We supply the motors for the axes of industrial robots to one large robot maker, who buys 10,000 a year and reopens the price every year. We need a 1.5 kW servo motor with a holding brake for one axis. Its position signal must suit the customer's resolver converter (7 V, 10 kHz), and its temperature signal a KTY 84 input. A parked arm must not knock, so the brake may add no play of its own.

The robot fixes the interfaces:

- Flange to IEC 60072-1 FF130: spigot 110 j6 and four M8 screws on a 130 mm circle, put in from the motor's side with ISO 7092 washers.
- Reducer pinion with a DIN 5480 N 16 x 0.8 x 30 x 18 x 9H bore; the shaft ends 38 mm ahead of the flange face.
- M23 plugs, six-pin for power and twelve-pin for signals.
- Inverter on a 600 V link, 3.7 A rated and 14 A peak; brake supply 24 V.
- A service crank with a 10 mm hexagon socket, used from behind.

We are a motor builder that winds, stamps, turns and assembles. We have no 30-degree spline hob and won't buy one for this job.

| Need | Target or limit |
|---|---|
| Continuous output | 1.5 kW at 3,000 rpm (4.7 Nm), in air up to 40 °C |
| Top speed | 7,200 rpm, field weakened |
| Peak torque | 18 Nm |
| Holding torque | 13 Nm |
| Side force on shaft | 500 N, 28 mm ahead of the flange face |
| Mass | 9.5 kg at most |
| Length behind flange face | 230 mm at most |
| Body section | Within 140 mm square |
| Connectors | One side only, within 115 mm of the axis |
| Cable direction | Each settable over 240 degrees |
| Protection | IP65 |
| Bearing life | 20,000 h without regreasing |
| Price | €340 |

## Design

## What the robot asks of the shaft and the winding

4.7 Nm at 3,000 rpm is 4.7 x 314 = 1,480 W, the 1.5 kW rating. The inverter gives 14 A for 18 Nm, so the motor needs at least 18 / 14 = 1.29 Nm/A. The pinion pushes with 500 N on an overhung shaft end. The M8 screws pass along the body, and that shapes its whole section.

## Layout: length, section and brake

| Choice | Taken | Alternative, and why it loses |
|---|---|---|
| Winding | Twelve teeth, one coil each; 12 mm of winding head at each end | Distributed winding: heads of about 30 mm each make the motor about 240 mm long, over the 230 allowed |
| Outer wall | The stator stack itself, between two castings | A 5 mm tube round the stack: the screw channels can't move out, so the iron behind the slots shrinks from about 8 to 3 mm. Half a pole's flux, 0.4 mWb, over 3 x 48 mm is 2.8 T: saturated |
| Brake | Permanent magnet, armature on a flat spring | Spring-applied friction disc: it slides on a toothed hub, whose play lets the arm knock |
| Located bearing | Rear, beside the brake | Front: the stack's length tolerance enters the brake's 0.3 mm gap |

From the flange come front bearing, rotor, brake, rear bearing and resolver. The body is a 126 mm square with its corners cut back. That leaves 6.8 mm round each mounting screw's axis, and an M8 head needs 6.5.

The flange's M8 holes are the standard's 10 mm; 9 mm would halve the screws' room to shift outward; toward the body the washers stop them within 0.4 mm in either. The 15 mm washers then bear on π/4 x (15² - 10²) = 98 mm². We prescribe 16 Nm for these screws, an estimated 10 kN each: 102 MPa, where A380 yields at about 160. The 25 Nm usual for an M8 would reach that. At a friction of 0.1 the four still hold 4 x 10,000 x 0.1 x 0.065 = 260 Nm, against the motor's 18.

## Torque from eight poles and 62 turns

Four coils of 62 turns in series give 248 turns a phase. With an estimated 0.8 mWb a pole, the line voltage at 1,000 rpm is √3 x 4.44 x 66.7 Hz x 248 x 0.0008 x 0.866 x 0.966 = 85 V. We count on 1.33 Nm/A: 3.5 A for 4.7 Nm and 13.5 A for 18 Nm.

Twelve slots and eight poles cog every 15 degrees. Two rows of magnets, offset by 7.5 degrees, cancel the main part. The rotor sheet's holes lie 3.75 degrees off the poles, so the second row uses the same sheet turned over, and one die serves both.

The running gap is 37 - (33 + 3 + 0.3) = 0.7 mm. At 7,200 rpm an 11.7 g magnet pulls outward with 0.0117 x 0.0345 x 754² = 230 N. Eight of them load the 26 x 0.3 mm glass bandage to 8 x 230 / 2π / 7.8 = 38 MPa, so glue alone doesn't have to hold the magnets against it.

## A shaft for a spline we can't hob directly

The weakest loaded section is the 13.6 mm neck behind the spline. 18 Nm gives 36 MPa of shear there, and 500 N on a 22 mm lever gives 45 MPa of bending: 78 MPa combined. Even doubled for the notch, 156 MPa is far below the 400 or so that 42CrMo4 bears in rotating bending.

A stock hob of module 0.7 and 14.5 degrees has a base pitch of 2.13 mm, against the spline's 2.18 mm. It cuts the flanks to an estimated 0.05 mm, and the tips are then topped. The root is the standard's deepest, so that the hob's fillet clears the hub's teeth.

The bearings stand 129 mm apart. The front one carries 500 x (129 + 45) / 129 = 670 N. A 6206 of about 19.5 kN rating lasts (19,500 / 670)³ million turns, over 50,000 h at 7,200 rpm. Both bearings are shielded and greased for life. The front one floats on a wave washer; an O-ring keeps its outer ring from creeping in the warm aluminium.

## Holding without knock

The bought brake is rated 13 Nm and measures 82 x 24 mm. Its hub is pressed on and keyed. One shim takes up the room at the hub's circlip, and another under the rear bearing sets the gap to 0.30–0.35 mm. The gap is gauged in the open, before the rear shield goes on.

## Pieces and how they are made

| Piece | Material | Process and what it asks |
|---|---|---|
| Front and rear shield, resolver housing, cover | Aluminium A380 | Die-cast with drafted walls, then turned and drilled at seats |
| Stator, end and rotor sheets | M400-50A, 0.5 mm | Stamped, bonded |
| Coil formers, slot wedges, lead guide | PPS-GF40 | Moulded; thin, even walls |
| Slot liners | PET | Die-cut and folded |
| Shaft | 42CrMo4 | Turned, milled, hobbed, hardened, ground |
| Balancing rings | Aluminium 5052 | Stamped |
| Bearing spacer, resolver clamps | 11SMnPb30 | Turned from bar |
| Rear cap | Aluminium 6061 | Turned, broached |
| Gasket; dust caps | FKM; TPE | Die-cut; moulded |

The mass limit rules out iron castings. The aluminium ones weigh an estimated 1.4 kg, and iron would add over 2 kg. At 10,000 a year dies pay rather than milling, and the price puts both bearings straight into the castings without steel liners.

Brake, resolver, bearings, M23 elbows, magnets, seal and screws are bought.

Four round sheets at each end of the stack form a 106.94 mm spigot in a 107 mm recess, which centres the shields. Four M6 x 150 screws clamp shields, stack and resolver housing together, with at least 10 mm of thread in the front shield.

## Leads past a turning brake

The power connector sits ahead of the brake's rear end, so its leads would hang beside the armature. A moulded guide on the rear winding head puts a wall round the turning parts, 1.6 mm clear of them. It also holds the power plug's header under the connector port. Its tail takes the earth and sensor leads through a window in the rear shield. The temperature sensor sits in a pocket between two coils, with a 0.9 mm wall besides its own sleeve.

## Order of assembly and service

1. Bond the stack, fit the formers, wind, fit the wedges, impregnate, then glue on the lead guide.
2. Build the rotor with brake and both bearings; gauge the gap.
3. Set the stator on the front shield and lower the rotor in between press centres, because the magnets pull sideways.
4. Plug in the brake; add the rear shield and brake screws.
5. Add the resolver housing, tie screws and shaft seal.
6. Fit the resolver, turn it to zero and clamp it.
7. Fit the connectors with their stops toward each other, then gasket, cover and cap.

With the cover off, the resolver and both signal plugs can be reached. With only the cap off, the crank reaches the shaft's hexagon.

## Check against the brief

| Target | Verdict |
|---|---|
| 1.5 kW at 40 °C | To be tested. Copper loss is about 3 x 3.5² x 1.9 Ω = 70 W; the skin alone sheds about 0.9 W/K, so the flange must carry part |
| 7,200 rpm | Bandage met: 38 MPa, where bonded glass tape bears several hundred. Running to be tested: the winding makes 85 x 7.2 = 612 V, the link gives about 600 / √2 = 424 V, and the current that weakens the field so far has to be worked out first |
| 18 Nm | To be tested: 13.5 A of 14 A leaves little for saturated iron and hot magnets. Taken cold, 85 V means 1.41 Nm/A; magnets 80 K warmer lose about 9%, which leaves 17.9 Nm at 14 A even before saturation. A longer stack or more turns must make that up. Shaft met, 78 MPa |
| 13 Nm, no brake play | 13 Nm is just the unit's rating; its maker must confirm it for a hot magnet, or a stronger unit is needed. No play met cold, by 0.03 mm of press fit; 100 K of warming takes nearly all of that from an aluminium hub (25 x 100 x 0.0000115), which then relies on its key. The hub must be steel or fit tighter, to be tested hot |
| 500 N side force | Met at shaft and bearings |
| Mass | 8.5 to 9 kg estimated; to be weighed |
| Length | Met: 207 mm with the signal elbow turned rearward |
| Body section | Met: 126 mm of 140 |
| Connector height | Met: 104 mm of 115 with caps, both on one side |
| Cable direction | Met for each cable while the other is turned clear. The elbows turn 270 degrees, but a plug 28 mm across could lose about 45 of them to the other elbow, which would leave 225. Each socket is therefore screwed on a quarter turn round, so that the 90 degrees its stop bars anyway face the other elbow. That elbow lies 27 degrees off the stop's middle and the plug must keep 23 from it: 27 + 23 - 45 = 5 are lost, and 265 stay. The slack of the leads, which wind up to 235 degrees from where they are drawn, is to be tested |
| IP65 | To be tested, above all at the bare stack, where only bonding varnish and paint close the seams between sheets; the joints between pieces have O-rings, a gasket, a lip seal or sealant |
| 20,000 h | Bearing fatigue met; grease to be tested |
| Flange, shaft end, plugs, crank | Met: spigot 110 mm, holes on 130 mm, shaft end 38 mm ahead, M23 with six and twelve pins, hexagon 10 mm; the fit of the M8 washers on painted castings is to be tested |
| Pinion bore | To be tested with a gauge, since the flanks come from a stock hob |
| Converter, temperature input, inverter, 24 V | Met by the units chosen, with two exceptions. The inverter's 3.7 A isn't shown to suffice: our 3.5 A rests on an estimated 1.33 Nm/A, to be measured hot. The inner power plug is rated 600 V and 8.5 A: it bears the voltage after an inverter trip only behind the link's clamp, and the 14 A peaks are to be tested |
| €340 | Not costed, which must come before any offer. Served by the bare stack, die castings without liners, the one rotor die and the stock hob |

Weak spots still open:

- A hot brake at low voltage keeps an estimated 117 N of pull against the spring's 135 N. Release must be tested hot.
- If the inverter trips at 7,200 rpm, the motor gives 85 x 7.2 x √2 = 865 V peak. The robot's link must clamp that, but a clamp has to sit above the link's own 600 V. Connector ratings are rms: the inner power plug's 600 V allows a peak of 600 x √2 = 849 V, and the M23 socket's 630 V allows 891 V. The clamp must therefore act below 849 V, which has to be settled with the robot maker before release.
- The mounting washers have less than 0.2 mm of room at the scallops, before paint. If they bind, the scallops must be masked.
- The mounting screws take 16 Nm only; at the usual 25 Nm the flange would start to yield under the washers. The robot maker tightens them, so this has to be settled there before release.
- The spline has an estimated 0.2 degrees of play in the tightest hub. We must ask the robot maker whether a parked arm bears that; if not, the teeth must be thicker.

design.py (build123d, millimetres) builds the pieces and their assembly, and ends with product, the parts list, where each made piece names the folder of its shop programs. Its other words: bodies: what moves as one, the first standing still; joins: how the copies of a body hold; joints: a tree, each at 0 in the pose drawn; after: joints that move first; holds_by: the pair that keeps a setting, or hand, or load; stops: copies that meet at the end of a range; cables: drawn only; order: each copy with the way it comes from, and how far; show: about six seconds of the product at work; bends: pressed aside as the other moves; part_of: the larger machine; in_place: wound, tied or threaded where it sits; yearly: how many are made in a year; spec: the ratings, loads, sizes and flows of such a product; drives: what moves each axis. Part 1 of 3:

FILE: design.py
"""Robot axis servo motor, 1.5 kW: eight poles, holding brake, resolver, splined shaft.

Castings and shaft are drawn from the flange face: z runs to the rear, y up to the connectors.
"""

import math
from functools import cache

from build123d import *


# Body: a cross of four raised flats, in five sections
SIDE = 126
HALF = SIDE / 2
FLAT = 80
EDGE_R, ROOT_R = 3, 6.8
CHANNEL = 38.8  # the flanks lean in to this corner, so that an M8 head passes along the body with 0.3 to spare
STACK_Z, REAR_Z, HOUSING_Z, HOUSING_END, BACK_Z = 31, 79, 140, 173.5, 186
SEAM = 0.7  # chamfer on each side of a joint
STOCK = 0.5  # left on the castings for machining
LEAD = 0.5  # lead-in chamfer of seats and spigots
QUARTERS = (0, 90, 180, 270)

# Flange, IEC 60072-1 FF130: spigot 110 j6, four holes for M8
FLANGE_T, FLANGE_D = 10, 158
FLANGE_PARTING = FLANGE_T / 2
FLANGE_STEP, EAR_R, BLEND_R = 0.3, 2.5, 1.5  # the flange stands proud of the body, and its rounded ears blend into the flanks
SPIGOT_D, SPIGOT_H = 110, 3.5
MOUNT_PCD, MOUNT_HOLE = 130, 10
SCALLOP_R = 7.6  # takes an ISO 7092 washer, 15 across
EAR_POCKET, EAR_POCKET_W, EAR_POCKET_Z = [(40.5, 56), (52.6, 52.6), (56, 40.5)], 3.6, 3  # thins each ear from the flange face

# Inside of the castings
WALL = 4
ROOM_R, SHIELD_ROOM_R = 54.2, 52.7  # to the corner walls, in housing and cover and in the shields
BAY_X, FRONT_BAY_X, BAY_Y = 35.2, 34.6, HALF - WALL
BOSS_R, ROOM_CORNER_R = 7.5, 2.5
CAST_R, RIB_ROOT_R = 1.5, 0.6
FRONT_DRAFT, REAR_DRAFT, HOUSING_DRAFT, COVER_DRAFT = (0.9, 2), (0.7, 1.3), (0.9, 1.8), (1.5, 3)  # outside and inside
PIN_DRAFT = 1.7
PILOT_D, PILOT_DEPTH = 107, 2.3  # recess that centres a shield on the stack; it leaves a land of 3 or more for the sealant
WINDING_ROOM_D = 106

# Screws at the corners of the flats, set like a pinwheel
TIE = (-33, 56)
TIE_SEAT_Z = 166
TIE_LENGTH, COVER_SCREW_LENGTH = 150, 20  # M6 and M5
NOTCH = 6.5  # from the screw's axis to the walls of its notch
LUG_SEAT_Z, LUG_NOTCH = 180.5, 5.7
SUNK_SCREW, SUNK_D = (32.5, 52.6), 9.8  # the fourth cover screw, clear of the signal connector
M3_CLEAR, M5_CLEAR, M6_CLEAR = 3.4, 5.5, 6.6
TAP_DRILL = {3: 2.5, 4: 3.3, 5: 4.2, 6: 5}
TIE_THREAD_Z = 13  # the tie screws' threads end here, in holes that are cored from both sides
DOWEL_D, DOWEL_WALL, DOWEL_IN = 8, 0.75, 4  # dowel bushes round the screws
DOWEL_DEPTH = DOWEL_IN + 0.3
DOWEL_CLEAR = DOWEL_D + 0.3  # a bush is tight in one casting, and the next slips over it
STACK_PIN_L = 55

# Stator: twelve teeth, one coil on each
SHEET = 0.5
END_SHEETS = 4  # round sheets at each end, which make the stack's spigots
STATOR_SHEETS = round((REAR_Z - STACK_Z) / SHEET)  # the stack is gauged under pressure, and a sheet added or taken off
CORE_Z = STACK_Z - END_SHEETS * SHEET
CORE_L = (STATOR_SHEETS + 2 * END_SHEETS) * SHEET
END_SHEET_D = PILOT_D - 0.06
BORE_D, SLOTS, TOOTH = 74, 12, 10.5
SLOT_PITCH = 360 / SLOTS
SLOT_MOUTH, SLOT_IN, SLOT_OUT, SLOT_R, TIP_R = 2.5, 38.5, 50.8, 1, 0.5
LINER_T, LINER_OUT, LINER_MOUTH = 0.25, 3, 2.8  # it folds under the tooth tips and stands out of the stack: 3 or more from wire to iron
WEDGE_X, WEDGE_W, WEDGE_R, WEDGE_OUT = SLOT_IN + LINER_T, 8.9, 1.5, 7
BLADE_T, BLADE_H = 1.25, 11.6  # the wedge's blade parts the two phases in a slot
SADDLE_H, SADDLE_R = 4.5, 1.2
SADDLE_POCKET = (10, 3.1)  # length and width of the two that core each saddle out
FORMER_H, FORMER_D, FORMER_WALL, FORMER_IN, CHEEK_T = 12, 105.4, 1.4, 37.5, 1.8
FORMER_NOTCH = (3, 1.6)  # width and depth, for the lead guide's lugs
COIL_IN, COIL_OUT, COIL_LEAN, COIL_CORNER, WIRE = 39.5, 50.5, 1.4, 0.7, 0.8
COIL_THIN, COIL_THICK = 3.55, 6.1  # neighbours leave the slot mouth's width between them for the winding needle

# Lead guide: a ring on the rear former, a guard round the brake's turning parts, and a tail through the rear shield's floor
GUIDE_Z = CORE_Z + CORE_L + FORMER_H
GUIDE_D, GUIDE_T, GUIDE_DRAFT = 105, 1.5, 0.5
GUARD_BORE, GUARD_D, GUARD_END = 83.2, 86.6, 113.5
PHASE_HOLE, PHASE_HOLES = 4.4, [(96.8, 131), (92.4, 106), (94, 74)]  # U, V, W: diameter and angle
TAIL_ANGLE, TAIL_END, TAIL_FLOOR, TAIL_WALL, TAIL_STEP = 60, 149, 43.1, 0.9, 0.7
SENSOR_LANE, EARTH_LANE = (6.3, 3.9), (2.6, 2.2)  # width and depth
SENSOR, SENSOR_R = (3, 1.6, 7), 46.8
POCKET_PLAY, POCKET_WALL, POCKET_L = 0.2, 1, 4.5  # the sensor's pocket reaches between two coils' ends
CRADLE_WALL, CRADLE_LEDGE, CRADLE_H = 1.4, 1, 5

# Keyed, latching plugs inside: ways across, rows, pitch
POWER_WAYS, BRAKE_WAYS, RESOLVER_WAYS, SENSOR_WAYS = (3, 2, 3), (2, 1, 3), (3, 2, 2), (2, 1, 2)
HEADER_WALL, PLUG_KEY, CATCH_W, CATCH_H, CATCH_Z, CATCH_T = 0.7, 0.9, 3, 0.5, 2.5, 0.7
POWER_HEADER_Y, BRAKE_HEADER_Z, BRAKE_HEADER_FOOT, RESOLVER_HEADER_R, RESOLVER_HEADER_ANGLE = 58, 124.5, 2.4, 24.5, 100

# Rotor: two rows of eight magnets
POLES, SKEW = 8, 7.5
ROTOR_D, ROTOR_BORE = 66, 32
ROTOR_HOLE, ROTOR_HOLE_PCD = 10, 49
MAGNET_T, MAGNET_EDGE, MAGNET_ARC, MAGNET_CHAMFER = 3, 1, 43, 0.3
POLE_RIB_W, POLE_RIB_H, POLE_RIB_R = 1, 0.7, 0.25
MAGNET_L = CORE_L / 2
BANDAGE_T = 0.3
RING_T, RING_D, RING_BORE, RING_HOLE, RING_HOLE_PCD = 2, 68, 32.2, 4, 56

# Bearings and seal
FRONT_BEARING, FRONT_BEARING_Z = (30, 62, 16), 8.5  # 6206, floating
FRONT_BALLS, REAR_BALLS = (9.5, 46), (7.9, 33.5)  # diameter and pitch circle
REAR_BEARING, REAR_BEARING_Z = (20, 47, 14), 138.5  # 6204, located
SEAT_PLAY = 0.01  # both seats are H6
SEAT_SHIM, SEAT_NIP = (37, 46.9, 0.5), 0.03  # DIN 988, chosen in steps of 0.05, so that the brake clamps the ring as it meets its pad
CREEP_CORD, CREEP_GROOVE_D, CREEP_GROOVE_W, CREEP_GROOVE_Z = 1.5, 64.4, 2, 15.5  # an O-ring keeps the floating ring from creeping in a warm seat
WAVE_OD, WAVE_ID, WAVE_T, WAVE_H = 61.6, 52.3, 0.7, 2.8
SEAL_D, SEAL_OD, SEAL_W, SEAL_SEAT_Z, SEAL_LIP_D = 20, 35, 7, 3.8, 29
FRONT_HUB_D, FRONT_HUB_END, FRONT_FLOOR_Z, FRONT_RECESS_Z, RIB_H, RIB_T = 69, 24.5, FLANGE_PARTING, 0.8, 9, 2.5
REAR_FLOOR_Z, REAR_HUB_D, REAR_SHOULDER_D = 136, 57.5, 41

# Permanent-magnet brake
BRAKE_D, BRAKE_BORE, BRAKE_L, BRAKE_PCD, BRAKE_GAP = 82, 38, 24, 70, 0.3
BRAKE_Z = REAR_FLOOR_Z - BRAKE_L
BRAKE_SCREWS, BRAKE_SCREW_LENGTH, BRAKE_TAP = (90, 210, 330), 10, 7.5
BRAKE_COIL_D, BRAKE_COIL_Z = (52, 74), (0.5, 9.5)
BRAKE_MAGNET_D, BRAKE_MAGNET_Z = (44, 70), (14.1, 16)
BRAKE_BYPASS = 0.6  # the gap round the inner pole's flange, across which the coil turns the magnet's flux aside
BRAKE_LEAD_ANGLE, BRAKE_LEAD_Z, BRAKE_LEAD_HOLE = 120, 6.5, 4
ARMATURE_T, BRAKE_SPRING_T, HUB_FLANGE_D, HUB_D, HUB_L = 5, 0.8, 72, 36, 22
HUB_FLANGE_T = ARMATURE_T
HUB_Z = BRAKE_Z - ARMATURE_T - BRAKE_GAP - BRAKE_SPRING_T - HUB_FLANGE_T
RIVET_D, RIVET_PCD, RIVET_HEAD_D, RIVET_HEAD_T, RIVET_GRIP = 4, 60, 7, 1.2, 3.4
HUB_RIVETS, ARMATURE_RIVETS, SPRING_PAD = (0, 120, 240), (60, 180, 300), 10  # the spring lies flat for this angle each side of a rivet
KEY, KEY_Z = (8, 7, 18, 4), HUB_Z + HUB_L / 2  # DIN 6885 A: width, height, length, depth in the shaft
SHIM_OD, SHIM_T = 28, 0.5  # DIN 988, under the rear bearing's inner ring, chosen in steps of 0.05 to set the brake's gap, from BRAKE_GAP to one step more
HUB_SHIM_OD, HUB_SHIM_T = 35, 0.5  # DIN 988, between hub and circlip: the thickest, in steps of 0.05, that lets the circlip seat

# Resolver
RESOLVER_Z, RESOLVER_L, RESOLVER_D, RESOLVER_BORE, RESOLVER_ROTOR_D = 158, 18, 50, 17, 30
RESOLVER_SEAT_Z, COLLAR_D, COLLAR_T = 166, 55, 4
RESOLVER_KEY, RESOLVER_KEY_Z = (4, 4, 10, 2.5), 166  # DIN 6885 A
SPACER_BORE, SPACER_D = RESOLVER_BORE + 0.1, 25  # through it the nut clamps the rear bearing's inner ring too
CLAMPS, CLAMP_PCD, CLAMP_SCREW_LENGTH = (30, 150, 270), 61, 12
CLAMP_D, CLAMP_T, CLAMP_FOOT_D, CLAMP_FOOT = 10.6, 2.5, 5.8, COLLAR_T - 0.2
NUT_D, NUT_OD, NUT_T = 15, 24, 7.6  # GUK, M15 x 1, with a nylon ring

# Joints of the rear castings
JOINT_D, JOINT_H, JOINT_RING_D = 104, 6, 98
JOINT_CORD, JOINT_GROOVE_D, JOINT_GROOVE_W, JOINT_GROOVE_Z = 1.5, 101.7, 2, HOUSING_Z + 2
HOUSING_FLOOR_Z = HOUSING_Z + JOINT_H + 0.5
GASKET_T, GASKET_GAP, GASKET_PLAY = 1.5, 1.2, 0.3  # the cover seats on four pads, which leave the gasket squeezed by a fifth
COVER_Z = HOUSING_END + GASKET_GAP
LUG_PAD, SUNK_PAD = 4.8, 4.2  # from a cover screw's axis to the inner edges of its pad
COVER_WALL = 3
WINDOW_R, WINDOW_W, WINDOW_RUN = 44.5, 6.6, 11  # for the lead guide's tail
EARTH_PCD, EARTH_ANGLE, EARTH_SCREW_LENGTH, TERMINAL_T, TERMINAL_R = 91, 120, 8, 0.75, 1.65
EARTH_Z, EARTH_WASHER = HOUSING_Z + JOINT_H, (4.1, 7.6, 0.9)

# Cover's band, rear boss and its cap, over the hexagon for the release tool
BAND_W, BAND_L, BAND_H = 3, 72, 0.3  # raised along the front edge of the top flat
BOSS_D, BOSS_END = 36, 203
CAP_D, CAP_T = 37.5, 2.5
CAP_THREAD, CAP_PITCH, CAP_L, CAP_HOLLOW_D, CAP_HOLLOW = 30, 1.5, 11, 22, 5
CAP_CORD, CAP_GROOVE_D, CAP_GROOVE_W, CAP_SEAT_D = 2, 27.6, 3, 30.8
CAP_KEY, CAP_KEY_DEPTH, CAP_CHIP_ROOM = 6, 4, 0.7

# Shaft: involute spline DIN 5480 W 16 x 0.8 x 30 x 18 x 8f, for a hub N 16 x 0.8 x 30 x 18 x 9H
SPLINE_SIZE, SPLINE_MODULE, SPLINE_TEETH, SPLINE_ANGLE, SPLINE_PLAY = 16, 0.8, 18, 30, 0.03
SPLINE_PITCH_D = SPLINE_MODULE * SPLINE_TEETH
SPLINE_SHIFT = (SPLINE_SIZE - SPLINE_PITCH_D - 1.1 * SPLINE_MODULE) / 2
SPLINE_D = SPLINE_SIZE - 0.2 * SPLINE_MODULE
SPLINE_ROOT_D = SPLINE_PITCH_D + 2 * (SPLINE_SHIFT - 0.84 * SPLINE_MODULE)  # the standard's deepest root, so that the hob's fillet clears the hub's teeth
SPLINE_TOOTH = math.pi * SPLINE_MODULE / 2 + 2 * SPLINE_SHIFT * math.tan(math.radians(SPLINE_ANGLE)) - SPLINE_PLAY
SHAFT_NOSE, SPLINE_END = -38, -18.5
NECK_D, NECK_END = 13.6, -6  # neck for the hob's run-out
SEAL_NOSE_D, SEAL_LAND_Z = 17.7, -3.2  # DIN 3760 lead-in to the seal's land
SHAFT_COLLAR_D, HUB_SHOULDER_D, HUB_SEAT_D = 37, 30, 25
TIGHT = 0.03  # the brake hub's press fit, the keyway's P9, and the core's seat before it is knurled
JOURNAL_TIGHT = 0.01  # k5 under the bearings
HEX_AF, HEX_D, HEX_Z, SHAFT_END = 10, 12, 185, 196
HUB_CLIP = (23.9, 4.4, 3, 4.2)  # DIN 471: groove, lug, width, gap
CLIP_T, CLIP_GROOVE_W = 1.2, 1.3
CENTRE_D = 4
CENTRE_DEPTH = CENTRE_D / 2 / math.tan(math.radians(30))

# M23 swivel connectors: x, z of the base, and the elbow's angle toward the flange
POWER, SIGNAL = (-13, 96, 0), (19, 158.5, 10)
PAD_Y, PAD_W = HALF + 0.2, 32  # a level seat on the drafted flat
BASE, BASE_T, BASE_PITCH = 30, 3, 23.5
BASE_SCREW_LENGTH, BASE_TAP, BASE_DRILL = 8, 5.8, 6.6
PORT_D, PORT_DEPTH, PAD_RIB_W, PAD_RIB_Y = 17, 9, 6, 54.3
BASE_CORD, BASE_RING_D = 1.5, 21
PLINTH_H = 5.5
NECK_OD, NECK_H, BEAD_D, BEAD_Z, SWIVEL_PLAY = 22, 12, 23.6, (9, 10.5), 0.05
COLUMN_D, BARREL_D, BARREL_Z, BARREL_L = 26.6, 26, 26.5, 25
LATCH, LATCH_X = (3.5, 4.5, 1.2), 19.5  # the small boss on the strip
CROWN, CROWN_W, CROWN_FOOT = 13.1, 10, (9.5, 8.8)  # the raised strip along the barrel
RELIEF_R, FLARE_Z, FLARE = 4.8, 34, 15  # scallops that let a driver down to the base screws; their mouths are bevelled
NIB, NIB_X = (4, 2.6, PLINTH_H), 4.5  # on each side of the plinth
MOUTH_D, MOUTH_BORE, MOUTH_SEAT_D, MOUTH_END = 23, 20, 22, 43  # M23 x 1, under the dust cap
MOUTH_CORD, MOUTH_GROOVE_D, MOUTH_GROOVE_W = 1.5, 21.4, 2  # the O-ring behind the thread
INSERT_X = (17, 31)
SWIVEL = 135  # each way from the side opposite the stop
POWER_TURN, SIGNAL_TURN = 90, -90  # each base is screwed on a quarter turn round, so that its stop faces the other elbow
DUST_CAP_X, DUST_CAP_L, DUST_CAP_D, DUST_CAP_WALL, DUST_CAP_R = 25.5, 22.8, 27, 1.6, 7.2


def turned_by(point, angle):
    """A point of the cross section, turned about the shaft."""
    return tuple(Vector(*point).rotate(Axis.Z, angle))[:2]


def polar(d, angle):
    return turned_by((d / 2, 0), angle)


def slope(length, angle):
    return length * math.tan(math.radians(angle))


TIES = [turned_by(TIE, a) for a in QUARTERS]
LUG_ANGLES = QUARTERS[1:]
LUGS = [turned_by((-TIE[0], TIE[1]), a) for a in LUG_ANGLES]
COVER_SCREWS = [*LUGS, SUNK_SCREW]
MOUNTS = [polar(MOUNT_PCD, 45 + a) for a in QUARTERS]
EARTH = polar(EARTH_PCD, EARTH_ANGLE)
SLOT_ANGLES = [k * SLOT_PITCH for k in range(SLOTS)]
TOOTH_ANGLES = [a + SLOT_PITCH / 2 for a in SLOT_ANGLES]


def outline(corners, plane=Plane.XY):
    """A closed outline through (u, v) or (u, v, corner radius)."""
    with BuildSketch(plane) as sketch:
        with BuildLine():
            Polyline(*[c[:2] for c in corners], close=True)
        make_face()
        for u, v, r in [c for c in corners if len(c) == 3]:
            fillet(sketch.vertices().sort_by_distance((u, v, 0))[0], r)
    return sketch.sketch


def section(corners):
    """Half the section of a round body, through (diameter, z) or (diameter, z, corner radius)."""
    return outline([(d / 2, *rest) for d, *rest in corners], Plane.XZ)


def bore(steps):
    """The room inside a list of (diameter, z), to be revolved."""
    return section([(0, steps[0][1]), *steps, (0, steps[-1][1])])


def tube(inner, outer, z0, z1):
    return section([(inner, z0), (outer, z0), (outer, z1), (inner, z1)])


def at_z(sketch, z):
    return Pos(0, 0, z) * sketch


def corners_of(sketch, convex):
    """The outside or the inside corners of a sketch."""
    face, found = sketch.faces()[0], []
    ends = [(e @ t, e % t * way) for e in face.edges() for t, way in ((0, 1), (1, -1))]
    for v in sketch.vertices():
        between = sum((way for end, way in ends if (end - v.center()).length < 1e-4), Vector())
        if between.length > 0.05 and face.is_inside(v.center() + between.normalized() * 0.05) == convex:
            found.append(v)
    return found


def drilled(d, depth, at, way, tap=None):
    """A blind hole with its drill point; tap: (thread, depth)."""
    steps = [(tap[0], 0), tap, (d, tap[1])] if tap else [(d, 0)]
    with BuildPart() as hole:
        revolve(section([(0, 0), *steps, (d, depth), (0, depth + slope(d / 2, 31))]), Axis.Z)
    return Plane(at, z_dir=way) * hole.part


def cored(d, z0, z1, draft=PIN_DRAFT):
    """The section of a core pin that is d across at z0 and tapers toward z1."""
    return bore([(d, z0), (d - 2 * slope(abs(z1 - z0), draft), z1)])


def pins(sketch, places):
    with BuildPart() as pin:
        revolve(sketch, Axis.Z)
    return [Pos(*p) * pin.part for p in places]


@cache
def cross(inset=0, corner=CHANNEL):
    """The section of the body."""
    quarter = [(corner, corner, ROOT_R), (FLAT / 2, HALF, EDGE_R), (-FLAT / 2, HALF, EDGE_R)]
    with BuildSketch() as sketch:
        add(outline([(*turned_by((x, y), angle), r) for angle in QUARTERS for x, y, r in quarter]))
        if inset:
            offset(amount=-inset)
    return sketch.sketch


def shell_blank(parting, z0, z1, draft):
    """A drafted length of the body, widest at the parting, with a seam chamfer and stock at z1, and at z0 if that lies off the parting."""
    way = math.copysign(1, z1 - z0)
    with BuildPart() as blank:
        extrude(at_z(cross(), parting), abs(z1 - parting) + STOCK, dir=(0, 0, way), taper=draft)
        chamfer(blank.faces().sort_by(Axis.Z)[-1 if way > 0 else 0].edges(), SEAM + STOCK)
        if parting != z0:
            extrude(at_z(cross(), parting), SEAM + STOCK, dir=(0, 0, -way), taper=45)
    return blank.part


def room(bays, corner_r, side=BAY_X):
    """The mouth of a casting: a bay under each flat, given as the top one is, from right to left."""
    root = corner_r * math.sqrt(2) - side
    quarters = [[(side, root, ROOM_CORNER_R), *bay, (-side, root, ROOM_CORNER_R)] for bay in bays]
    return outline([(*turned_by((x, y), angle), r) for angle, corners in zip(QUARTERS, quarters) for x, y, r in corners])


def bay_corner(bay_x=BAY_X):
    return [(bay_x, BAY_Y, ROOM_CORNER_R)]


def boss(place, reach, bay_x=BAY_X):
    """The corners of a bay that pass round a screw."""
    side, x, y = math.copysign(1, place[0]), abs(place[0]) - reach, place[1] - reach
    corners = [(side * bay_x, y, ROOM_CORNER_R), (side * x, y, reach - 2), (side * x, BAY_Y, ROOM_CORNER_R)]
    return corners[:: int(side)]


def pad_rib(connector, side):
    """The corners of a rib that takes two of a connector's screws."""
    right, left = (connector[0] + side * BASE_PITCH / 2 + k * PAD_RIB_W / 2 for k in (1, -1))
    return [(right, BAY_Y, ROOM_CORNER_R), (right, PAD_RIB_Y, CAST_R), (left, PAD_RIB_Y, CAST_R), (left, BAY_Y, ROOM_CORNER_R)]


def room_core(mouth, z0, z1, angle, r=1):
    """The core that forms a room from its mouth at z0 to its floor at z1."""
    way = math.copysign(1, z1 - z0)
    with BuildPart() as core:
        extrude(at_z(mouth, z0), abs(z1 - z0), dir=(0, 0, way))
        draft(core.faces().filter_by(Axis.Z, reverse=True), Plane((0, 0, z0), z_dir=(0, 0, way)), angle)
        fillet(core.faces().sort_by(Axis.Z)[-1 if way > 0 else 0].edges(), r)
    return core.part


def base_holes(connector):
    x, z, _ = connector
    return [(x + i * BASE_PITCH / 2, z + k * BASE_PITCH / 2) for i in (-1, 1) for k in (-1, 1)]


def cast_pad(connector, parting, end, draft):
    """The pad under a connector; it runs out at the parting."""
    top = PAD_Y + STOCK / 2 + slope(abs(end - parting), draft)
    with BuildPart() as pad:
        with BuildSketch(Plane.XY.offset(parting)) as sketch:
            with Locations((connector[0], top)):
                Rectangle(PAD_W, WALL - 0.5, align=(Align.CENTER, Align.MAX))
        extrude(sketch.sketch, abs(end - parting), dir=(0, 0, math.copysign(1, end - parting)), taper=draft)
    return pad.part


def connector_seat(connector):
    """What is milled and drilled for a connector: its seat, the port for the leads and four M3 holes."""
    x, z, _ = connector
    with BuildPart() as seat:
        with Locations((x, PAD_Y + WALL / 2, z)):
            Box(2 * PAD_W, WALL, 2 * PAD_W)
    port = Plane((x, PAD_Y, z), z_dir=(0, -1, 0)) * pins(bore([(PORT_D + 2 * LEAD, 0), (PORT_D, LEAD)]), [(0, 0)])[0]
    return [seat.part, port, drilled(PORT_D, PORT_DEPTH, (x, PAD_Y, z), (0, -1, 0)),
        *[drilled(TAP_DRILL[3], BASE_DRILL, (u, PAD_Y, v), (0, -1, 0), (3, BASE_TAP)) for u, v in base_holes(connector)]]


def dowel_holes(z, way, places, depth=DOWEL_DEPTH, d=DOWEL_D):
    return pins(bore([(d + 0.6, z), (d, z + way * 0.3), (d, z + way * depth)]), places)


def corner_of_flat(place, half, grow=0):
    """All that lies outward of two edges which pass a screw's axis at half."""
    with BuildSketch() as sketch:
        with Locations(tuple(c + math.copysign(2 * half, c) for c in place)):
            RectangleRounded(6 * half + 2 * grow, 6 * half + 2 * grow, half - 0.5)
    return sketch.sketch


def corner_notch(place, half, z0, z1, draft):
    """The open corner in which a screw's head lies, from its seat at z0."""
    with BuildPart() as notch:
        extrude(at_z(corner_of_flat(place, half, slope(z1 - z0, draft)), z1), z1 - z0, dir=(0, 0, -1), taper=draft)
    return notch.part


# Front shield

WAVE_Z = FRONT_BEARING_Z - WAVE_H
FRONT_SEAT_D = FRONT_BEARING[1] + SEAT_PLAY
FRONT_SEAT = [(FRONT_SEAT_D + 2 * LEAD, FRONT_HUB_END), (FRONT_SEAT_D, FRONT_HUB_END - LEAD), (FRONT_SEAT_D, WAVE_Z),
    (SEAL_LIP_D, WAVE_Z), (SEAL_LIP_D, SEAL_SEAT_Z)]
SEAL_SEAT = [(SEAL_OD + 0.8, -SPIGOT_H), (SEAL_OD, 1 - SPIGOT_H), (SEAL_OD, SEAL_SEAT_Z)]
SPIGOT = [(SPIGOT_D - 2 * LEAD, -SPIGOT_H), (SPIGOT_D, LEAD - SPIGOT_H), (SPIGOT_D, 0)]
OUTSIDE_D = FLANGE_D + 4


def pilot_recess(z, way):
    """The seat of the stack's spigot, and behind it the room for the former and the lead guide's ring."""
    end = z + way * (END_SHEETS * SHEET + FORMER_H + (GUIDE_T if way > 0 else 0) + 0.7)
    return [(PILOT_D + 0.6, z), (PILOT_D, z + way * 0.3), (PILOT_D, z + way * PILOT_DEPTH), (WINDING_ROOM_D, z + way * PILOT_DEPTH), (WINDING_ROOM_D, end),
        (WINDING_ROOM_D - 4, end)]


def front_body():
    """The body behind the flange: straight flanks, and a scallop round each mounting screw."""
    with BuildSketch(Plane.XY.offset(FLANGE_PARTING)) as sketch:
        add(cross(FLANGE_STEP, FLAT / 2))
        with Locations(*MOUNTS):
            Circle(SCALLOP_R, mode=Mode.SUBTRACT)
        fillet(corners_of(sketch, True), EDGE_R)
    with BuildPart() as body:
        extrude(sketch.sketch, STACK_Z + STOCK - FLANGE_PARTING, taper=FRONT_DRAFT[0])
    return body.part


def ear_blend():
    """The cove between an ear and one flank; it runs from the washer's seat to the ear's rounded edge."""
    flank_x = FLAT / 2 - FLANGE_STEP - slope(FLANGE_T - FLANGE_PARTING, FRONT_DRAFT[0])
    lean, start = slope(2 * BLEND_R, FRONT_DRAFT[0]), MOUNTS[0][1] + SCALLOP_R
    with BuildPart() as cove:
        corners = [(flank_x + 2 * BLEND_R, FLANGE_T), (flank_x, FLANGE_T, BLEND_R), (flank_x - lean, FLANGE_T + 2 * BLEND_R), (flank_x - 1, FLANGE_T - 1)]
        extrude(outline(corners, Plane.XZ.offset(-start)), HALF - EDGE_R - 2 * FLANGE_STEP - start, dir=(0, 1, 0))
    return cove.part


@cache
def front_shield_casting():
    outer, inner = FRONT_DRAFT
    hub_top, nose = FRONT_HUB_END + STOCK, -SPIGOT_H - STOCK
    with BuildSketch(Plane.XY.offset(FLANGE_PARTING)) as flange:
        Rectangle(SIDE, SIDE)
        Circle(FLANGE_D / 2, mode=Mode.INTERSECT)
        fillet(flange.vertices(), EDGE_R)
    with BuildPart() as shield:
        extrude(flange.sketch, FLANGE_T - FLANGE_PARTING, taper=outer + 1)
        extrude(flange.sketch, FLANGE_PARTING + STOCK, dir=(0, 0, -1), taper=outer + 1)
        fillet(shield.faces().sort_by(Axis.Z)[-1].edges(), EAR_R)
        chamfer(shield.faces().sort_by(Axis.Z)[0].edges(), SEAM + STOCK)
        add(front_body())
        with PolarLocations(0, 4):
            add([ear_blend(), ear_blend().mirror(Plane.YZ)])
        # spigot ring and seal boss, with the face between them cored back
        revolve(bore([(SPIGOT_D + 5, 0), (SPIGOT_D + 5, -STOCK), (SPIGOT_D + 2 * STOCK + 0.3, -STOCK, 0.8), (SPIGOT_D + 2 * STOCK, nose)]), Axis.Z)
        revolve(section([(SPIGOT_D - 8, nose), (SPIGOT_D - 9, FRONT_RECESS_Z, CAST_R), (SEAL_OD + 10, FRONT_RECESS_Z, CAST_R), (SEAL_OD + 9, nose)]),
            Axis.Z, mode=Mode.SUBTRACT)
        mouth = room([bay_corner(FRONT_BAY_X) + boss(TIE, BOSS_R, FRONT_BAY_X)] * 4, SHIELD_ROOM_R, FRONT_BAY_X)
        add(room_core(mouth, STACK_Z + STOCK, FRONT_FLOOR_Z, inner), mode=Mode.SUBTRACT)
        # bearing hub, tied to the wall by eight ribs
        root = FRONT_HUB_D + 2 * slope(hub_top - FRONT_FLOOR_Z, inner)
        revolve(section([(0, 1), (root + 6, 1), (root + 6, FRONT_FLOOR_Z), (root, FRONT_FLOOR_Z, CAST_R), (FRONT_HUB_D, hub_top), (0, hub_top)]), Axis.Z)
        with BuildSketch(Plane.XY.offset(FRONT_FLOOR_Z - 1)) as ribs:
            with PolarLocations((FRONT_HUB_D / 2 + BAY_Y) / 2, 4):
                Rectangle(BAY_Y - FRONT_HUB_D / 2 + 3, RIB_T + 1)
            with PolarLocations((FRONT_HUB_D / 2 + SHIELD_ROOM_R) / 2, 4, 45):
                Rectangle(SHIELD_ROOM_R - FRONT_HUB_D / 2 + 2, RIB_T + 1)
        extrude(ribs.sketch, RIB_H + 1, taper=inner)
        fillet(shield.edges(Select.NEW), RIB_ROOT_R)
        seat, seal, lip = FRONT_BEARING[1] - 2 * STOCK, SEAL_OD - 2 * STOCK, SEAL_LIP_D - 2 * STOCK
        revolve(bore([(seal, nose), (seal - 0.6, SEAL_SEAT_Z - STOCK, 1), (lip, SEAL_SEAT_Z - STOCK), (lip - 0.2, FLANGE_PARTING), (lip, WAVE_Z + STOCK),
            (seat - 1.2, WAVE_Z + STOCK, 1), (seat, hub_top)]), Axis.Z, mode=Mode.SUBTRACT)
        with BuildSketch(Plane.XY.offset(-STOCK)) as pockets:
            with PolarLocations(0, 4):
                SlotArc(Edge.make_three_point_arc(*EAR_POCKET), EAR_POCKET_W)
        with BuildPart(mode=Mode.SUBTRACT) as cores:
            extrude(pockets.sketch, EAR_POCKET_Z + STOCK, taper=6)
            fillet(cores.edges().group_by(Axis.Z)[-1], 0.8)
        add(pins(cored(MOUNT_HOLE - STOCK, FLANGE_T, FLANGE_PARTING, 3), MOUNTS), mode=Mode.SUBTRACT)
        add(pins(cored(MOUNT_HOLE - STOCK, -STOCK, FLANGE_PARTING, 3 * FLANGE_PARTING / (FLANGE_PARTING + STOCK)), MOUNTS), mode=Mode.SUBTRACT)
        add(pins(cored(TAP_DRILL[6] - 0.3, STACK_Z + STOCK, TIE_THREAD_Z), TIES), mode=Mode.SUBTRACT)
        add(pins(cored(DOWEL_D, -STOCK, TIE_THREAD_Z, 2.7), TIES), mode=Mode.SUBTRACT)
    return shield.part


def make_front_shield():
    with BuildPart() as shield:
        add(front_shield_casting())
        revolve(bore([(OUTSIDE_D, STACK_Z + 1), (OUTSIDE_D, STACK_Z), *pilot_recess(STACK_Z, -1), (FRONT_HUB_D + 4, FRONT_HUB_END), *FRONT_SEAT]),
            Axis.Z, mode=Mode.SUBTRACT)
        revolve(tube(FRONT_BEARING[0], CREEP_GROOVE_D, CREEP_GROOVE_Z, CREEP_GROOVE_Z + CREEP_GROOVE_W), Axis.Z, mode=Mode.SUBTRACT)
        revolve(bore([(OUTSIDE_D, -SPIGOT_H - 1), (OUTSIDE_D, 0), *SPIGOT[::-1], *SEAL_SEAT]), Axis.Z, mode=Mode.SUBTRACT)
        add(pins(bore([(MOUNT_HOLE, 0), (MOUNT_HOLE, FLANGE_T)]), MOUNTS), mode=Mode.SUBTRACT)
        add(pins(bore([(6, TIE_THREAD_Z), (6, STACK_Z)]), TIES), mode=Mode.SUBTRACT)  # M6
        add(dowel_holes(STACK_Z, -1, TIES[::2]), mode=Mode.SUBTRACT)
    return shield.part


# Rear shield

REAR_PARTING = REAR_Z + SEAM
REAR_BEARING_END = REAR_BEARING_Z + REAR_BEARING[2]
REAR_SEAT_D, REAR_SEAT_END = REAR_BEARING[1] + SEAT_PLAY, REAR_BEARING_END + SEAT_SHIM[2] - SEAT_NIP
REAR_LIP_END = REAR_BEARING_END + SEAT_SHIM[2] + 3
REAR_SEAT = [(REAR_SEAT_D + 2 * LEAD, REAR_FLOOR_Z), (REAR_SEAT_D, REAR_FLOOR_Z + LEAD), (REAR_SEAT_D, REAR_SEAT_END), (REAR_SHOULDER_D, REAR_SEAT_END),
    (REAR_SHOULDER_D, REAR_LIP_END)]
RESOLVER_SEAT = [(RESOLVER_D + 2 * LEAD, RESOLVER_SEAT_Z), (RESOLVER_D, RESOLVER_SEAT_Z - LEAD), (RESOLVER_D, REAR_LIP_END)]
JOINT_SPIGOT_D = JOINT_D - 0.05
JOINT_SPIGOT = [(JOINT_SPIGOT_D - 2 * LEAD, HOUSING_Z + JOINT_H), (JOINT_SPIGOT_D, HOUSING_Z + JOINT_H - LEAD), (JOINT_SPIGOT_D, HOUSING_Z)]
BRAKE_PAD_D = BRAKE_D + 0.5
REAR_SHUT_Z = (REAR_SEAT_END + REAR_LIP_END) / 2
REAR_PIN_Z = (REAR_Z + HOUSING_Z) / 2
REAR_PIN_D = DOWEL_D - STOCK
CLAMP_TAP, CLAMP_DRILL = 8, 9.5
WINDOW_ENDS = [turned_by((WINDOW_R, (EARTH_LANE[0] + TAIL_WALL + side * WINDOW_RUN) / 2), TAIL_ANGLE) for side in (-1, 1)]


@cache
def rear_shield_casting():
    outer, inner = REAR_DRAFT
    floor, back, hub_top, ring_top = REAR_FLOOR_Z + STOCK, HOUSING_Z + STOCK, RESOLVER_SEAT_Z + STOCK, HOUSING_Z + JOINT_H + STOCK
    with BuildPart() as shield:
        add(shell_blank(REAR_PARTING, REAR_Z, HOUSING_Z, outer))
        add(cast_pad(POWER, REAR_PARTING, POWER[1] + PAD_W / 2, outer))
        top = bay_corner() + pad_rib(POWER, 1) + pad_rib(POWER, -1)[:2] + boss(TIE, BOSS_R)[1:]
        add(room_core(room([top] + [bay_corner() + boss(TIE, BOSS_R)] * 3, SHIELD_ROOM_R), REAR_Z - STOCK, floor, inner), mode=Mode.SUBTRACT)
        # brake pad, earth post, spigot ring, and the hub for bearing and resolver
        revolve(bore([(BRAKE_PAD_D - 1, REAR_FLOOR_Z - STOCK), (BRAKE_PAD_D, floor)]), Axis.Z)
        add(pins(bore([(11, HOUSING_Z), (11, back), (9, back, RIB_ROOT_R), (8.5, ring_top)]), [EARTH]))
        root = REAR_HUB_D + 2 * slope(hub_top - back, 2)
        revolve(section([(0, HOUSING_Z), (JOINT_D + 5, HOUSING_Z), (JOINT_D + 5, back), (JOINT_D + 2 * STOCK + 0.3, back, RIB_ROOT_R),
            (JOINT_D + 2 * STOCK, ring_top), (JOINT_RING_D, ring_top), (JOINT_RING_D - 0.8, back, 0.8), (root, back, 0.8), (REAR_HUB_D, hub_top),
            (0, hub_top)]), Axis.Z)
        with BuildSketch(Plane.XY.offset(HOUSING_Z)) as posts:
            with Locations(*[Rot(0, 0, a) for a in CLAMPS]), Locations((CLAMP_PCD / 2 + 2, 0)):
                RectangleRounded(13, 8, 3)
        extrude(posts.sketch, hub_top - HOUSING_Z, taper=1.5)
        fillet([e for e in shield.edges(Select.NEW) if e.center().Z < hub_top - 0.1], RIB_ROOT_R)
        seat, lip, pilot = REAR_BEARING[1] - 2 * STOCK, REAR_SHOULDER_D - 2 * STOCK, RESOLVER_D - 2 * STOCK
        revolve(bore([(seat, REAR_FLOOR_Z - STOCK), (seat - 1, REAR_SEAT_END - STOCK, 1), (lip, REAR_SEAT_END - STOCK), (lip - 0.2, REAR_SHUT_Z),
            (lip, REAR_LIP_END + STOCK), (pilot - 0.8, REAR_LIP_END + STOCK, 1), (pilot, hub_top)]), Axis.Z, mode=Mode.SUBTRACT)
        add(pins(cored(REAR_PIN_D, REAR_Z - STOCK, REAR_PIN_Z), TIES), mode=Mode.SUBTRACT)
        add(pins(cored(REAR_PIN_D, back, REAR_PIN_Z), TIES), mode=Mode.SUBTRACT)
    return shield.part


def make_rear_shield():
    with BuildPart() as shield:
        add(rear_shield_casting())
        revolve(bore([(OUTSIDE_D, REAR_Z - 1), (OUTSIDE_D, REAR_Z), *pilot_recess(REAR_Z, 1), (BRAKE_PAD_D + 1, REAR_FLOOR_Z), *REAR_SEAT]),
            Axis.Z, mode=Mode.SUBTRACT)
        revolve(bore([(OUTSIDE_D, RESOLVER_SEAT_Z + 1), (OUTSIDE_D, HOUSING_Z), *JOINT_SPIGOT[::-1], (BRAKE_D, HOUSING_Z + JOINT_H), (BRAKE_D, RESOLVER_SEAT_Z),
            *RESOLVER_SEAT]), Axis.Z, mode=Mode.SUBTRACT)
        revolve(tube(JOINT_GROOVE_D, JOINT_D, JOINT_GROOVE_Z, JOINT_GROOVE_Z + JOINT_GROOVE_W), Axis.Z, mode=Mode.SUBTRACT)
        add(connector_seat(POWER), mode=Mode.SUBTRACT)
        add(pins(bore([(M6_CLEAR, REAR_Z), (M6_CLEAR, HOUSING_Z)]), TIES), mode=Mode.SUBTRACT)
        add(dowel_holes(REAR_Z, 1, TIES[::2]) + dowel_holes(HOUSING_Z, -1, TIES[::2]), mode=Mode.SUBTRACT)
        add(pins(bore([(M5_CLEAR, REAR_FLOOR_Z - 1), (M5_CLEAR, HOUSING_Z + 1)]), [polar(BRAKE_PCD, a) for a in BRAKE_SCREWS]), mode=Mode.SUBTRACT)
        with BuildSketch(Plane.XY.offset(REAR_FLOOR_Z)):
            SlotCenterPoint((Vector(WINDOW_ENDS[0]) + Vector(WINDOW_ENDS[1])) / 2, WINDOW_ENDS[1], WINDOW_W)
        extrude(amount=EARTH_Z - REAR_FLOOR_Z, mode=Mode.SUBTRACT)
        add([drilled(TAP_DRILL[3], CLAMP_DRILL, (*polar(CLAMP_PCD, a), RESOLVER_SEAT_Z), (0, 0, -1), (3, CLAMP_TAP)) for a in CLAMPS], mode=Mode.SUBTRACT)
        add(pins(bore([(4, REAR_FLOOR_Z), (4, EARTH_Z)]), [EARTH]), mode=Mode.SUBTRACT)  # M4
    return shield.part


# Resolver housing, gasket and cover

HOUSING_PARTING, COVER_PARTING = HOUSING_END - SEAM, COVER_Z + SEAM
JOINT_BORE = [(JOINT_D + 1, HOUSING_Z), (JOINT_D, HOUSING_Z + 1), (JOINT_D, HOUSING_FLOOR_Z + 0.5)]
HOUSING_SHUT_Z = HOUSING_FLOOR_Z - 1
HOUSING_PIN_Z = 158  # where the core pins of the screw holes meet
NOTCH_DRAFT, SUNK_PIN_D = 3, 6.2
HOUSING_DOWEL_DEPTH, COVER_DOWEL_DEPTH = DOWEL_DEPTH + GASKET_GAP, DOWEL_DEPTH - GASKET_GAP


@cache
def rear_mouth():
    """The opening that housing, gasket and cover share."""
    tie, lug = boss(TIE, NOTCH + 2.8), boss((-TIE[0], TIE[1]), LUG_NOTCH + 1.8)
    return room([boss(SUNK_SCREW, SUNK_D / 2 + 2) + pad_rib(SIGNAL, -1) + tie] + [lug + tie] * 3, ROOM_R)


def tie_notches():
    return [corner_notch(p, NOTCH, TIE_SEAT_Z, HOUSING_END, NOTCH_DRAFT) for p in TIES]


def cover_pads(grow=0):
    return [*[corner_of_flat(p, LUG_PAD, grow) for p in LUGS], corner_of_flat(SUNK_SCREW, SUNK_PAD, grow)]


@cache
def resolver_housing_casting():
    outer, inner = HOUSING_DRAFT
    front, end, pilot = HOUSING_Z - STOCK, COVER_Z + STOCK, JOINT_D - 2 * STOCK
    with BuildPart() as housing:
        add(shell_blank(HOUSING_PARTING, HOUSING_PARTING, HOUSING_Z, outer))
        extrude(at_z(cross(), HOUSING_PARTING), SEAM, dir=(0, 0, 1), taper=45)
        add(cast_pad(SIGNAL, HOUSING_PARTING, SIGNAL[1] - PAD_W / 2, outer))
        add(room_core(rear_mouth(), HOUSING_END, HOUSING_FLOOR_Z, inner, 0.8), mode=Mode.SUBTRACT)
        revolve(bore([(pilot, front), (pilot - 0.5, HOUSING_SHUT_Z), (pilot - 0.3, HOUSING_FLOOR_Z)]), Axis.Z, mode=Mode.SUBTRACT)
        add(tie_notches(), mode=Mode.SUBTRACT)
        # the pads on which the cover seats
        for corner in cover_pads():
            with BuildSketch() as seat:
                add(corner)
                add(cross(inset=SEAM + 0.2), mode=Mode.INTERSECT)
                fillet(corners_of(seat, True), 0.8)
            with BuildPart() as pad:
                extrude(at_z(seat.sketch, HOUSING_END), end - HOUSING_END, dir=(0, 0, 1))
                draft(pad.faces().filter_by(Axis.Z, reverse=True), Plane.XY.offset(HOUSING_END), NOTCH_DRAFT)
        # the corner posts are cored from both ends
        add(pins(cored(REAR_PIN_D, front, HOUSING_PIN_Z), TIES + LUGS), mode=Mode.SUBTRACT)
        add(pins(cored(SUNK_PIN_D, front, HOUSING_PIN_Z), [SUNK_SCREW]), mode=Mode.SUBTRACT)
        add(pins(cored(M6_CLEAR - 0.4, TIE_SEAT_Z, HOUSING_PIN_Z), TIES), mode=Mode.SUBTRACT)
        add(pins(cored(TAP_DRILL[5] - 0.2, end, HOUSING_PIN_Z), COVER_SCREWS), mode=Mode.SUBTRACT)
    return housing.part


def make_resolver_housing():
    with BuildPart() as housing:
        add(resolver_housing_casting())
        revolve(bore([(OUTSIDE_D, HOUSING_Z - 1), (OUTSIDE_D, HOUSING_Z), *JOINT_BORE]), Axis.Z, mode=Mode.SUBTRACT)
        revolve(bore([(OUTSIDE_D, COVER_Z), (OUTSIDE_D, COVER_Z + 1)]), Axis.Z, mode=Mode.SUBTRACT)
        add(connector_seat(SIGNAL), mode=Mode.SUBTRACT)
        add(pins(bore([(M6_CLEAR, HOUSING_Z), (M6_CLEAR, TIE_SEAT_Z)]), TIES), mode=Mode.SUBTRACT)
        add(pins(bore([(5, HOUSING_PIN_Z), (5, COVER_Z)]), COVER_SCREWS), mode=Mode.SUBTRACT)  # M5
        add(dowel_holes(HOUSING_Z, 1, TIES[::2], d=DOWEL_CLEAR) + dowel_holes(COVER_Z, -1, LUGS[::2], HOUSING_DOWEL_DEPTH), mode=Mode.SUBTRACT)
    return housing.part


@cache
def gasket_face():
    with BuildSketch() as sketch:
        add(cross(inset=SEAM))
        add([corner_of_flat(p, NOTCH, slope(HOUSING_END - TIE_SEAT_Z, NOTCH_DRAFT)) for p in TIES], mode=Mode.SUBTRACT)
        add(cover_pads(GASKET_PLAY), mode=Mode.SUBTRACT)
        fillet(corners_of(sketch, True), 1)
        add(rear_mouth(), mode=Mode.SUBTRACT)
    return sketch.sketch


def make_cover_gasket():
    """It runs inside all eight screws, and the housing's pads locate it."""
    with BuildPart() as gasket:
        extrude(gasket_face(), GASKET_T)
    return gasket.part


CAP_MINOR = CAP_THREAD - CAP_PITCH
CAP_SEAT = [(CAP_SEAT_D + 0.8, BOSS_END), (CAP_SEAT_D, BOSS_END - 0.7), (CAP_SEAT_D, BOSS_END - CAP_GROOVE_W - 0.3)]
COVER_FLOOR_Z = BACK_Z - COVER_WALL
COVER_SHUT_Z = (COVER_FLOOR_Z + BOSS_END) / 2


def lug_notches():
    return [corner_notch(p, LUG_NOTCH, LUG_SEAT_Z, BACK_Z, NOTCH_DRAFT) for p in LUGS]


@cache
def cover_casting():
    outer, inner = COVER_DRAFT
    front, top, hole = COVER_Z - STOCK, BOSS_END + STOCK, CAP_MINOR - STOCK
    with BuildPart() as cover:
        extrude(at_z(cross(), COVER_PARTING), BACK_Z - COVER_PARTING, taper=outer)
        fillet(cover.faces().sort_by(Axis.Z)[-1].edges(), 1.5)
        extrude(at_z(cross(), COVER_PARTING), SEAM + STOCK, dir=(0, 0, -1), taper=45)
        with BuildSketch(Plane.XY.offset(COVER_PARTING)) as band:
            with Locations((0, HALF + BAND_H)):
                RectangleRounded(BAND_L, COVER_WALL, 1, align=(Align.CENTER, Align.MAX))
        extrude(band.sketch, BAND_W - SEAM, taper=outer)
        add(room_core(rear_mouth(), front, COVER_FLOOR_Z, inner), mode=Mode.SUBTRACT)
        root = BOSS_D + slope(top - BACK_Z, 1.2)
        revolve(section([(0, BACK_Z - 1), (root + 8, BACK_Z - 1), (root + 8, BACK_Z), (root, BACK_Z, 2.5), (2 * BOSS_D - root, top), (0, top)]), Axis.Z)
        revolve(bore([(hole, COVER_FLOOR_Z), (hole - 0.8, COVER_SHUT_Z), (hole, top)]), Axis.Z, mode=Mode.SUBTRACT)
        add(lug_notches(), mode=Mode.SUBTRACT)
        add(pins(bore([(SUNK_D + 0.5, BACK_Z), (SUNK_D - 0.1, LUG_SEAT_Z, 0.5)]), [SUNK_SCREW]), mode=Mode.SUBTRACT)
        add(pins(cored(7.5, front, COVER_FLOOR_Z - 1, inner), TIES), mode=Mode.SUBTRACT)  # pockets that thin the corners
        add(pins(cored(M5_CLEAR - 0.3, front, LUG_SEAT_Z, inner), COVER_SCREWS), mode=Mode.SUBTRACT)
    return cover.part

def make_cover():
    with BuildPart() as cover:
        add(cover_casting())
        revolve(bore([(OUTSIDE_D, COVER_Z - 1), (OUTSIDE_D, COVER_Z)]), Axis.Z, mode=Mode.SUBTRACT)
        revolve(bore([(BOSS_D + 2, BOSS_END + 1), (BOSS_D + 2, BOSS_END), *CAP_SEAT, (CAP_THREAD, CAP_SEAT[-1][1]), (CAP_THREAD, COVER_FLOOR_Z - 1)]),
            Axis.Z, mode=Mode.SUBTRACT)
        add(pins(bore([(M5_CLEAR, COVER_Z), (M5_CLEAR, LUG_SEAT_Z)]), COVER_SCREWS), mode=Mode.SUBTRACT)
        add(dowel_holes(COVER_Z, 1, LUGS[::2], COVER_DOWEL_DEPTH, DOWEL_CLEAR), mode=Mode.SUBTRACT)
    return cover.part


def make_rear_cap():
    """Origin under its head; M30 x 1.5, with the O-ring in the thread's relief."""
    with BuildPart() as cap:
        revolve(section([(0, CAP_T), (CAP_D - 1, CAP_T), (CAP_D, CAP_T - 0.5), (CAP_D, 0.3), (CAP_D - 0.6, 0), (CAP_GROOVE_D, 0), (CAP_GROOVE_D, -CAP_GROOVE_W),
            (CAP_THREAD, -CAP_GROOVE_W), (CAP_THREAD, 1 - CAP_L), (CAP_THREAD - 2, -CAP_L), (CAP_HOLLOW_D, -CAP_L), (CAP_HOLLOW_D, CAP_HOLLOW - CAP_L),
            (0, CAP_HOLLOW - CAP_L)]), Axis.Z)
        with BuildSketch(Plane.XY.offset(CAP_T)):
            RegularPolygon(CAP_KEY / 2, 6, major_radius=False)
        extrude(amount=-CAP_KEY_DEPTH, mode=Mode.SUBTRACT)
        add(drilled(CAP_KEY, CAP_KEY_DEPTH + CAP_CHIP_ROOM, (0, 0, CAP_T), (0, 0, -1)), mode=Mode.SUBTRACT)
    return cap.part


# Stator


def flank(x, inset=0):
    """Half the width of a slot that lies along +x."""
    return slope(x, SLOT_PITCH / 2) - (TOOTH / 2 + inset) / math.cos(math.radians(SLOT_PITCH / 2))


def mirrored(half):
    return half + [(x, -y, *r) for x, y, *r in half[::-1]]


SLOT = mirrored([(BORE_D / 2 - 1.5, SLOT_MOUTH / 2), (SLOT_IN, SLOT_MOUTH / 2, 0.3), (SLOT_IN, flank(SLOT_IN), TIP_R), (SLOT_OUT, flank(SLOT_OUT), SLOT_R)])


def punched_stator(blank):
    with BuildPart() as sheet:
        with BuildSketch():
            add(blank)
            Circle(BORE_D / 2, mode=Mode.SUBTRACT)
            with PolarLocations(0, SLOTS):
                add(outline(SLOT), mode=Mode.SUBTRACT)
            with Locations(*TIES):
                Circle(DOWEL_D / 2, mode=Mode.SUBTRACT)
        extrude(amount=SHEET)
    return sheet.part


def make_stator_lamination():
    return punched_stator(cross())


def make_end_lamination():
    return punched_stator(Circle(END_SHEET_D / 2))


def make_slot_liner():
    def fold(inset):
        tip, floor = SLOT_IN + inset, SLOT_OUT - inset
        return mirrored([(tip, LINER_MOUTH / 2), (tip, flank(tip, inset), TIP_R - inset), (floor, flank(floor, inset), SLOT_R - inset)])

    with BuildPart() as liner:
        extrude(outline(fold(0) + fold(LINER_T)[::-1]), CORE_L + 2 * LINER_OUT, dir=(0, 0, 1))
    return liner.part


def make_slot_wedge():
    """A T along y: its foot lies on the liner's flaps at z = 0 and bears both coils; its blade runs on between their ends."""
    length, ridge = CORE_L + 2 * WEDGE_OUT, COIL_IN / math.cos(math.radians(SLOT_PITCH / 2)) - WEDGE_X
    eaves = ridge - slope(WEDGE_W / 2, SLOT_PITCH / 2)
    with BuildPart() as wedge:
        extrude(outline([(-WEDGE_W / 2, 0), (WEDGE_W / 2, 0), (WEDGE_W / 2, eaves), (0, ridge), (-WEDGE_W / 2, eaves)], Plane.XZ), length / 2, both=True)
        with BuildSketch():
            RectangleRounded(WEDGE_W, length, WEDGE_R)
        extrude(amount=ridge, mode=Mode.INTERSECT)
        with BuildSketch():
            SlotOverall(length - 1, BLADE_T, rotation=90)
        extrude(amount=BLADE_H, taper=0.7)
    return wedge.part


def saddle_pockets():
    with BuildPart() as pockets:
        with BuildSketch():
            with PolarLocations((COIL_IN + COIL_OUT) / 2, SLOTS, SLOT_PITCH / 2), GridLocations(0, SADDLE_POCKET[1] + FORMER_WALL, 1, 2):
                RectangleRounded(*SADDLE_POCKET, 0.8)
        extrude(amount=SADDLE_H - FORMER_WALL, taper=1)
    return pockets.part


def make_coil_former():
    """Lies on an end of the stack: a saddle and a cheek for each tooth, inside a notched rim."""
    reach, cheek_x = FORMER_D / 2 - FORMER_WALL + 0.4, FORMER_IN + CHEEK_T / 2
    with BuildPart() as saddle:
        extrude(outline(mirrored([(0, TOOTH / 2), (SADDLE_H, TOOTH / 2, SADDLE_R)]), Plane((cheek_x, 0, 0), x_dir=(0, 0, 1), z_dir=(1, 0, 0))),
            reach - cheek_x, dir=(1, 0, 0))
        with BuildSketch() as cheek:
            with Locations((cheek_x, 0)):
                RectangleRounded(CHEEK_T, TOOTH, 0.5)
        extrude(cheek.sketch, FORMER_H - 0.5, taper=0.7)
    with BuildPart() as former:
        inner, lean = FORMER_D - 2 * FORMER_WALL, 2 * slope(FORMER_H, 0.7)
        revolve(section([(inner, 0), (FORMER_D, 0), (FORMER_D - lean, FORMER_H), (inner + lean, FORMER_H)]), Axis.Z)
        with Locations((0, 0, FORMER_H)), PolarLocations(FORMER_D / 2, SLOTS):
            Box(4 * FORMER_WALL, *FORMER_NOTCH, align=(Align.CENTER, Align.CENTER, Align.MAX), mode=Mode.SUBTRACT)
        with PolarLocations(0, SLOTS, SLOT_PITCH / 2):
            add(saddle.part)
        add(saddle_pockets(), mode=Mode.SUBTRACT)
    return former.part


def make_coil():
    """62 turns round a tooth that points along +x, centred on the stack."""
    w, h, r = TOOTH / 2 + LINER_T, CORE_L / 2 + SADDLE_H, SADDLE_R + LINER_T
    rows = 11
    crest = [(COIL_IN + (COIL_OUT - COIL_LEAN - COIL_IN) * k / rows, w + COIL_THIN + (COIL_THICK - COIL_THIN) * k / rows) for k in range(rows + 1)]
    with BuildPart() as coil:
        with BuildSketch() as turns:
            with BuildLine():
                Polyline(crest[-1], (COIL_OUT, w + COIL_CORNER), (COIL_OUT - COIL_CORNER, w), (COIL_IN, w), crest[0])
                for a, b in zip(crest, crest[1:]):
                    SagittaArc(a, b, WIRE / 4)
            make_face()
        side = turns.face()
        extrude(side, h - r, dir=(0, 0, 1))
        corner = Axis((0, w - r, h - r), (1, 0, 0))
        revolve(at_z(side, h - r), corner, 90)
        extrude(at_z(side, h - r).rotate(corner, 90), w - r, dir=(0, -1, 0))
        mirror(about=Plane.XZ)
        mirror(about=Plane.XY)
    return coil.part


def make_temperature_sensor():
    """Its tip on z = 0."""
    with BuildPart() as sensor:
        with BuildSketch():
            RectangleRounded(*SENSOR[:2], 0.5)
        extrude(amount=SENSOR[2])
    return sensor.part


def header_size(ways):
    """Width, height and length."""
    across, rows, pitch = ways
    return across * pitch + 2, rows * pitch + 1.6, 2.5 * pitch + 2


def tail_section(z, step):
    """The lead guide's tail along +x: a lane for the sensor's leads, and beside it one for the earth lead."""
    g = slope(TAIL_END - z, GUIDE_DRAFT)
    floor, under = TAIL_FLOOR + g, GUARD_BORE / 2 - 1
    side, wall, top = SENSOR_LANE[0] / 2, SENSOR_LANE[0] / 2 + TAIL_WALL, floor + SENSOR_LANE[1]
    lip, lip_top = wall + EARTH_LANE[0], floor + EARTH_LANE[1]
    return outline([(under, -wall - g), (top, -wall - g), (top, g - side), (floor + step, g - side), (floor + step, side - g), (top, side - g), (top, wall + g),
        (floor, wall + g), (floor, lip - g), (lip_top, lip - g), (lip_top, lip + TAIL_WALL + g), (under, lip + TAIL_WALL + g)], Plane.XY.offset(z))


RING_END = GUIDE_Z + GUIDE_T
POCKET_Z = GUIDE_Z - POCKET_L
SENSOR_Z = POCKET_Z + POCKET_WALL
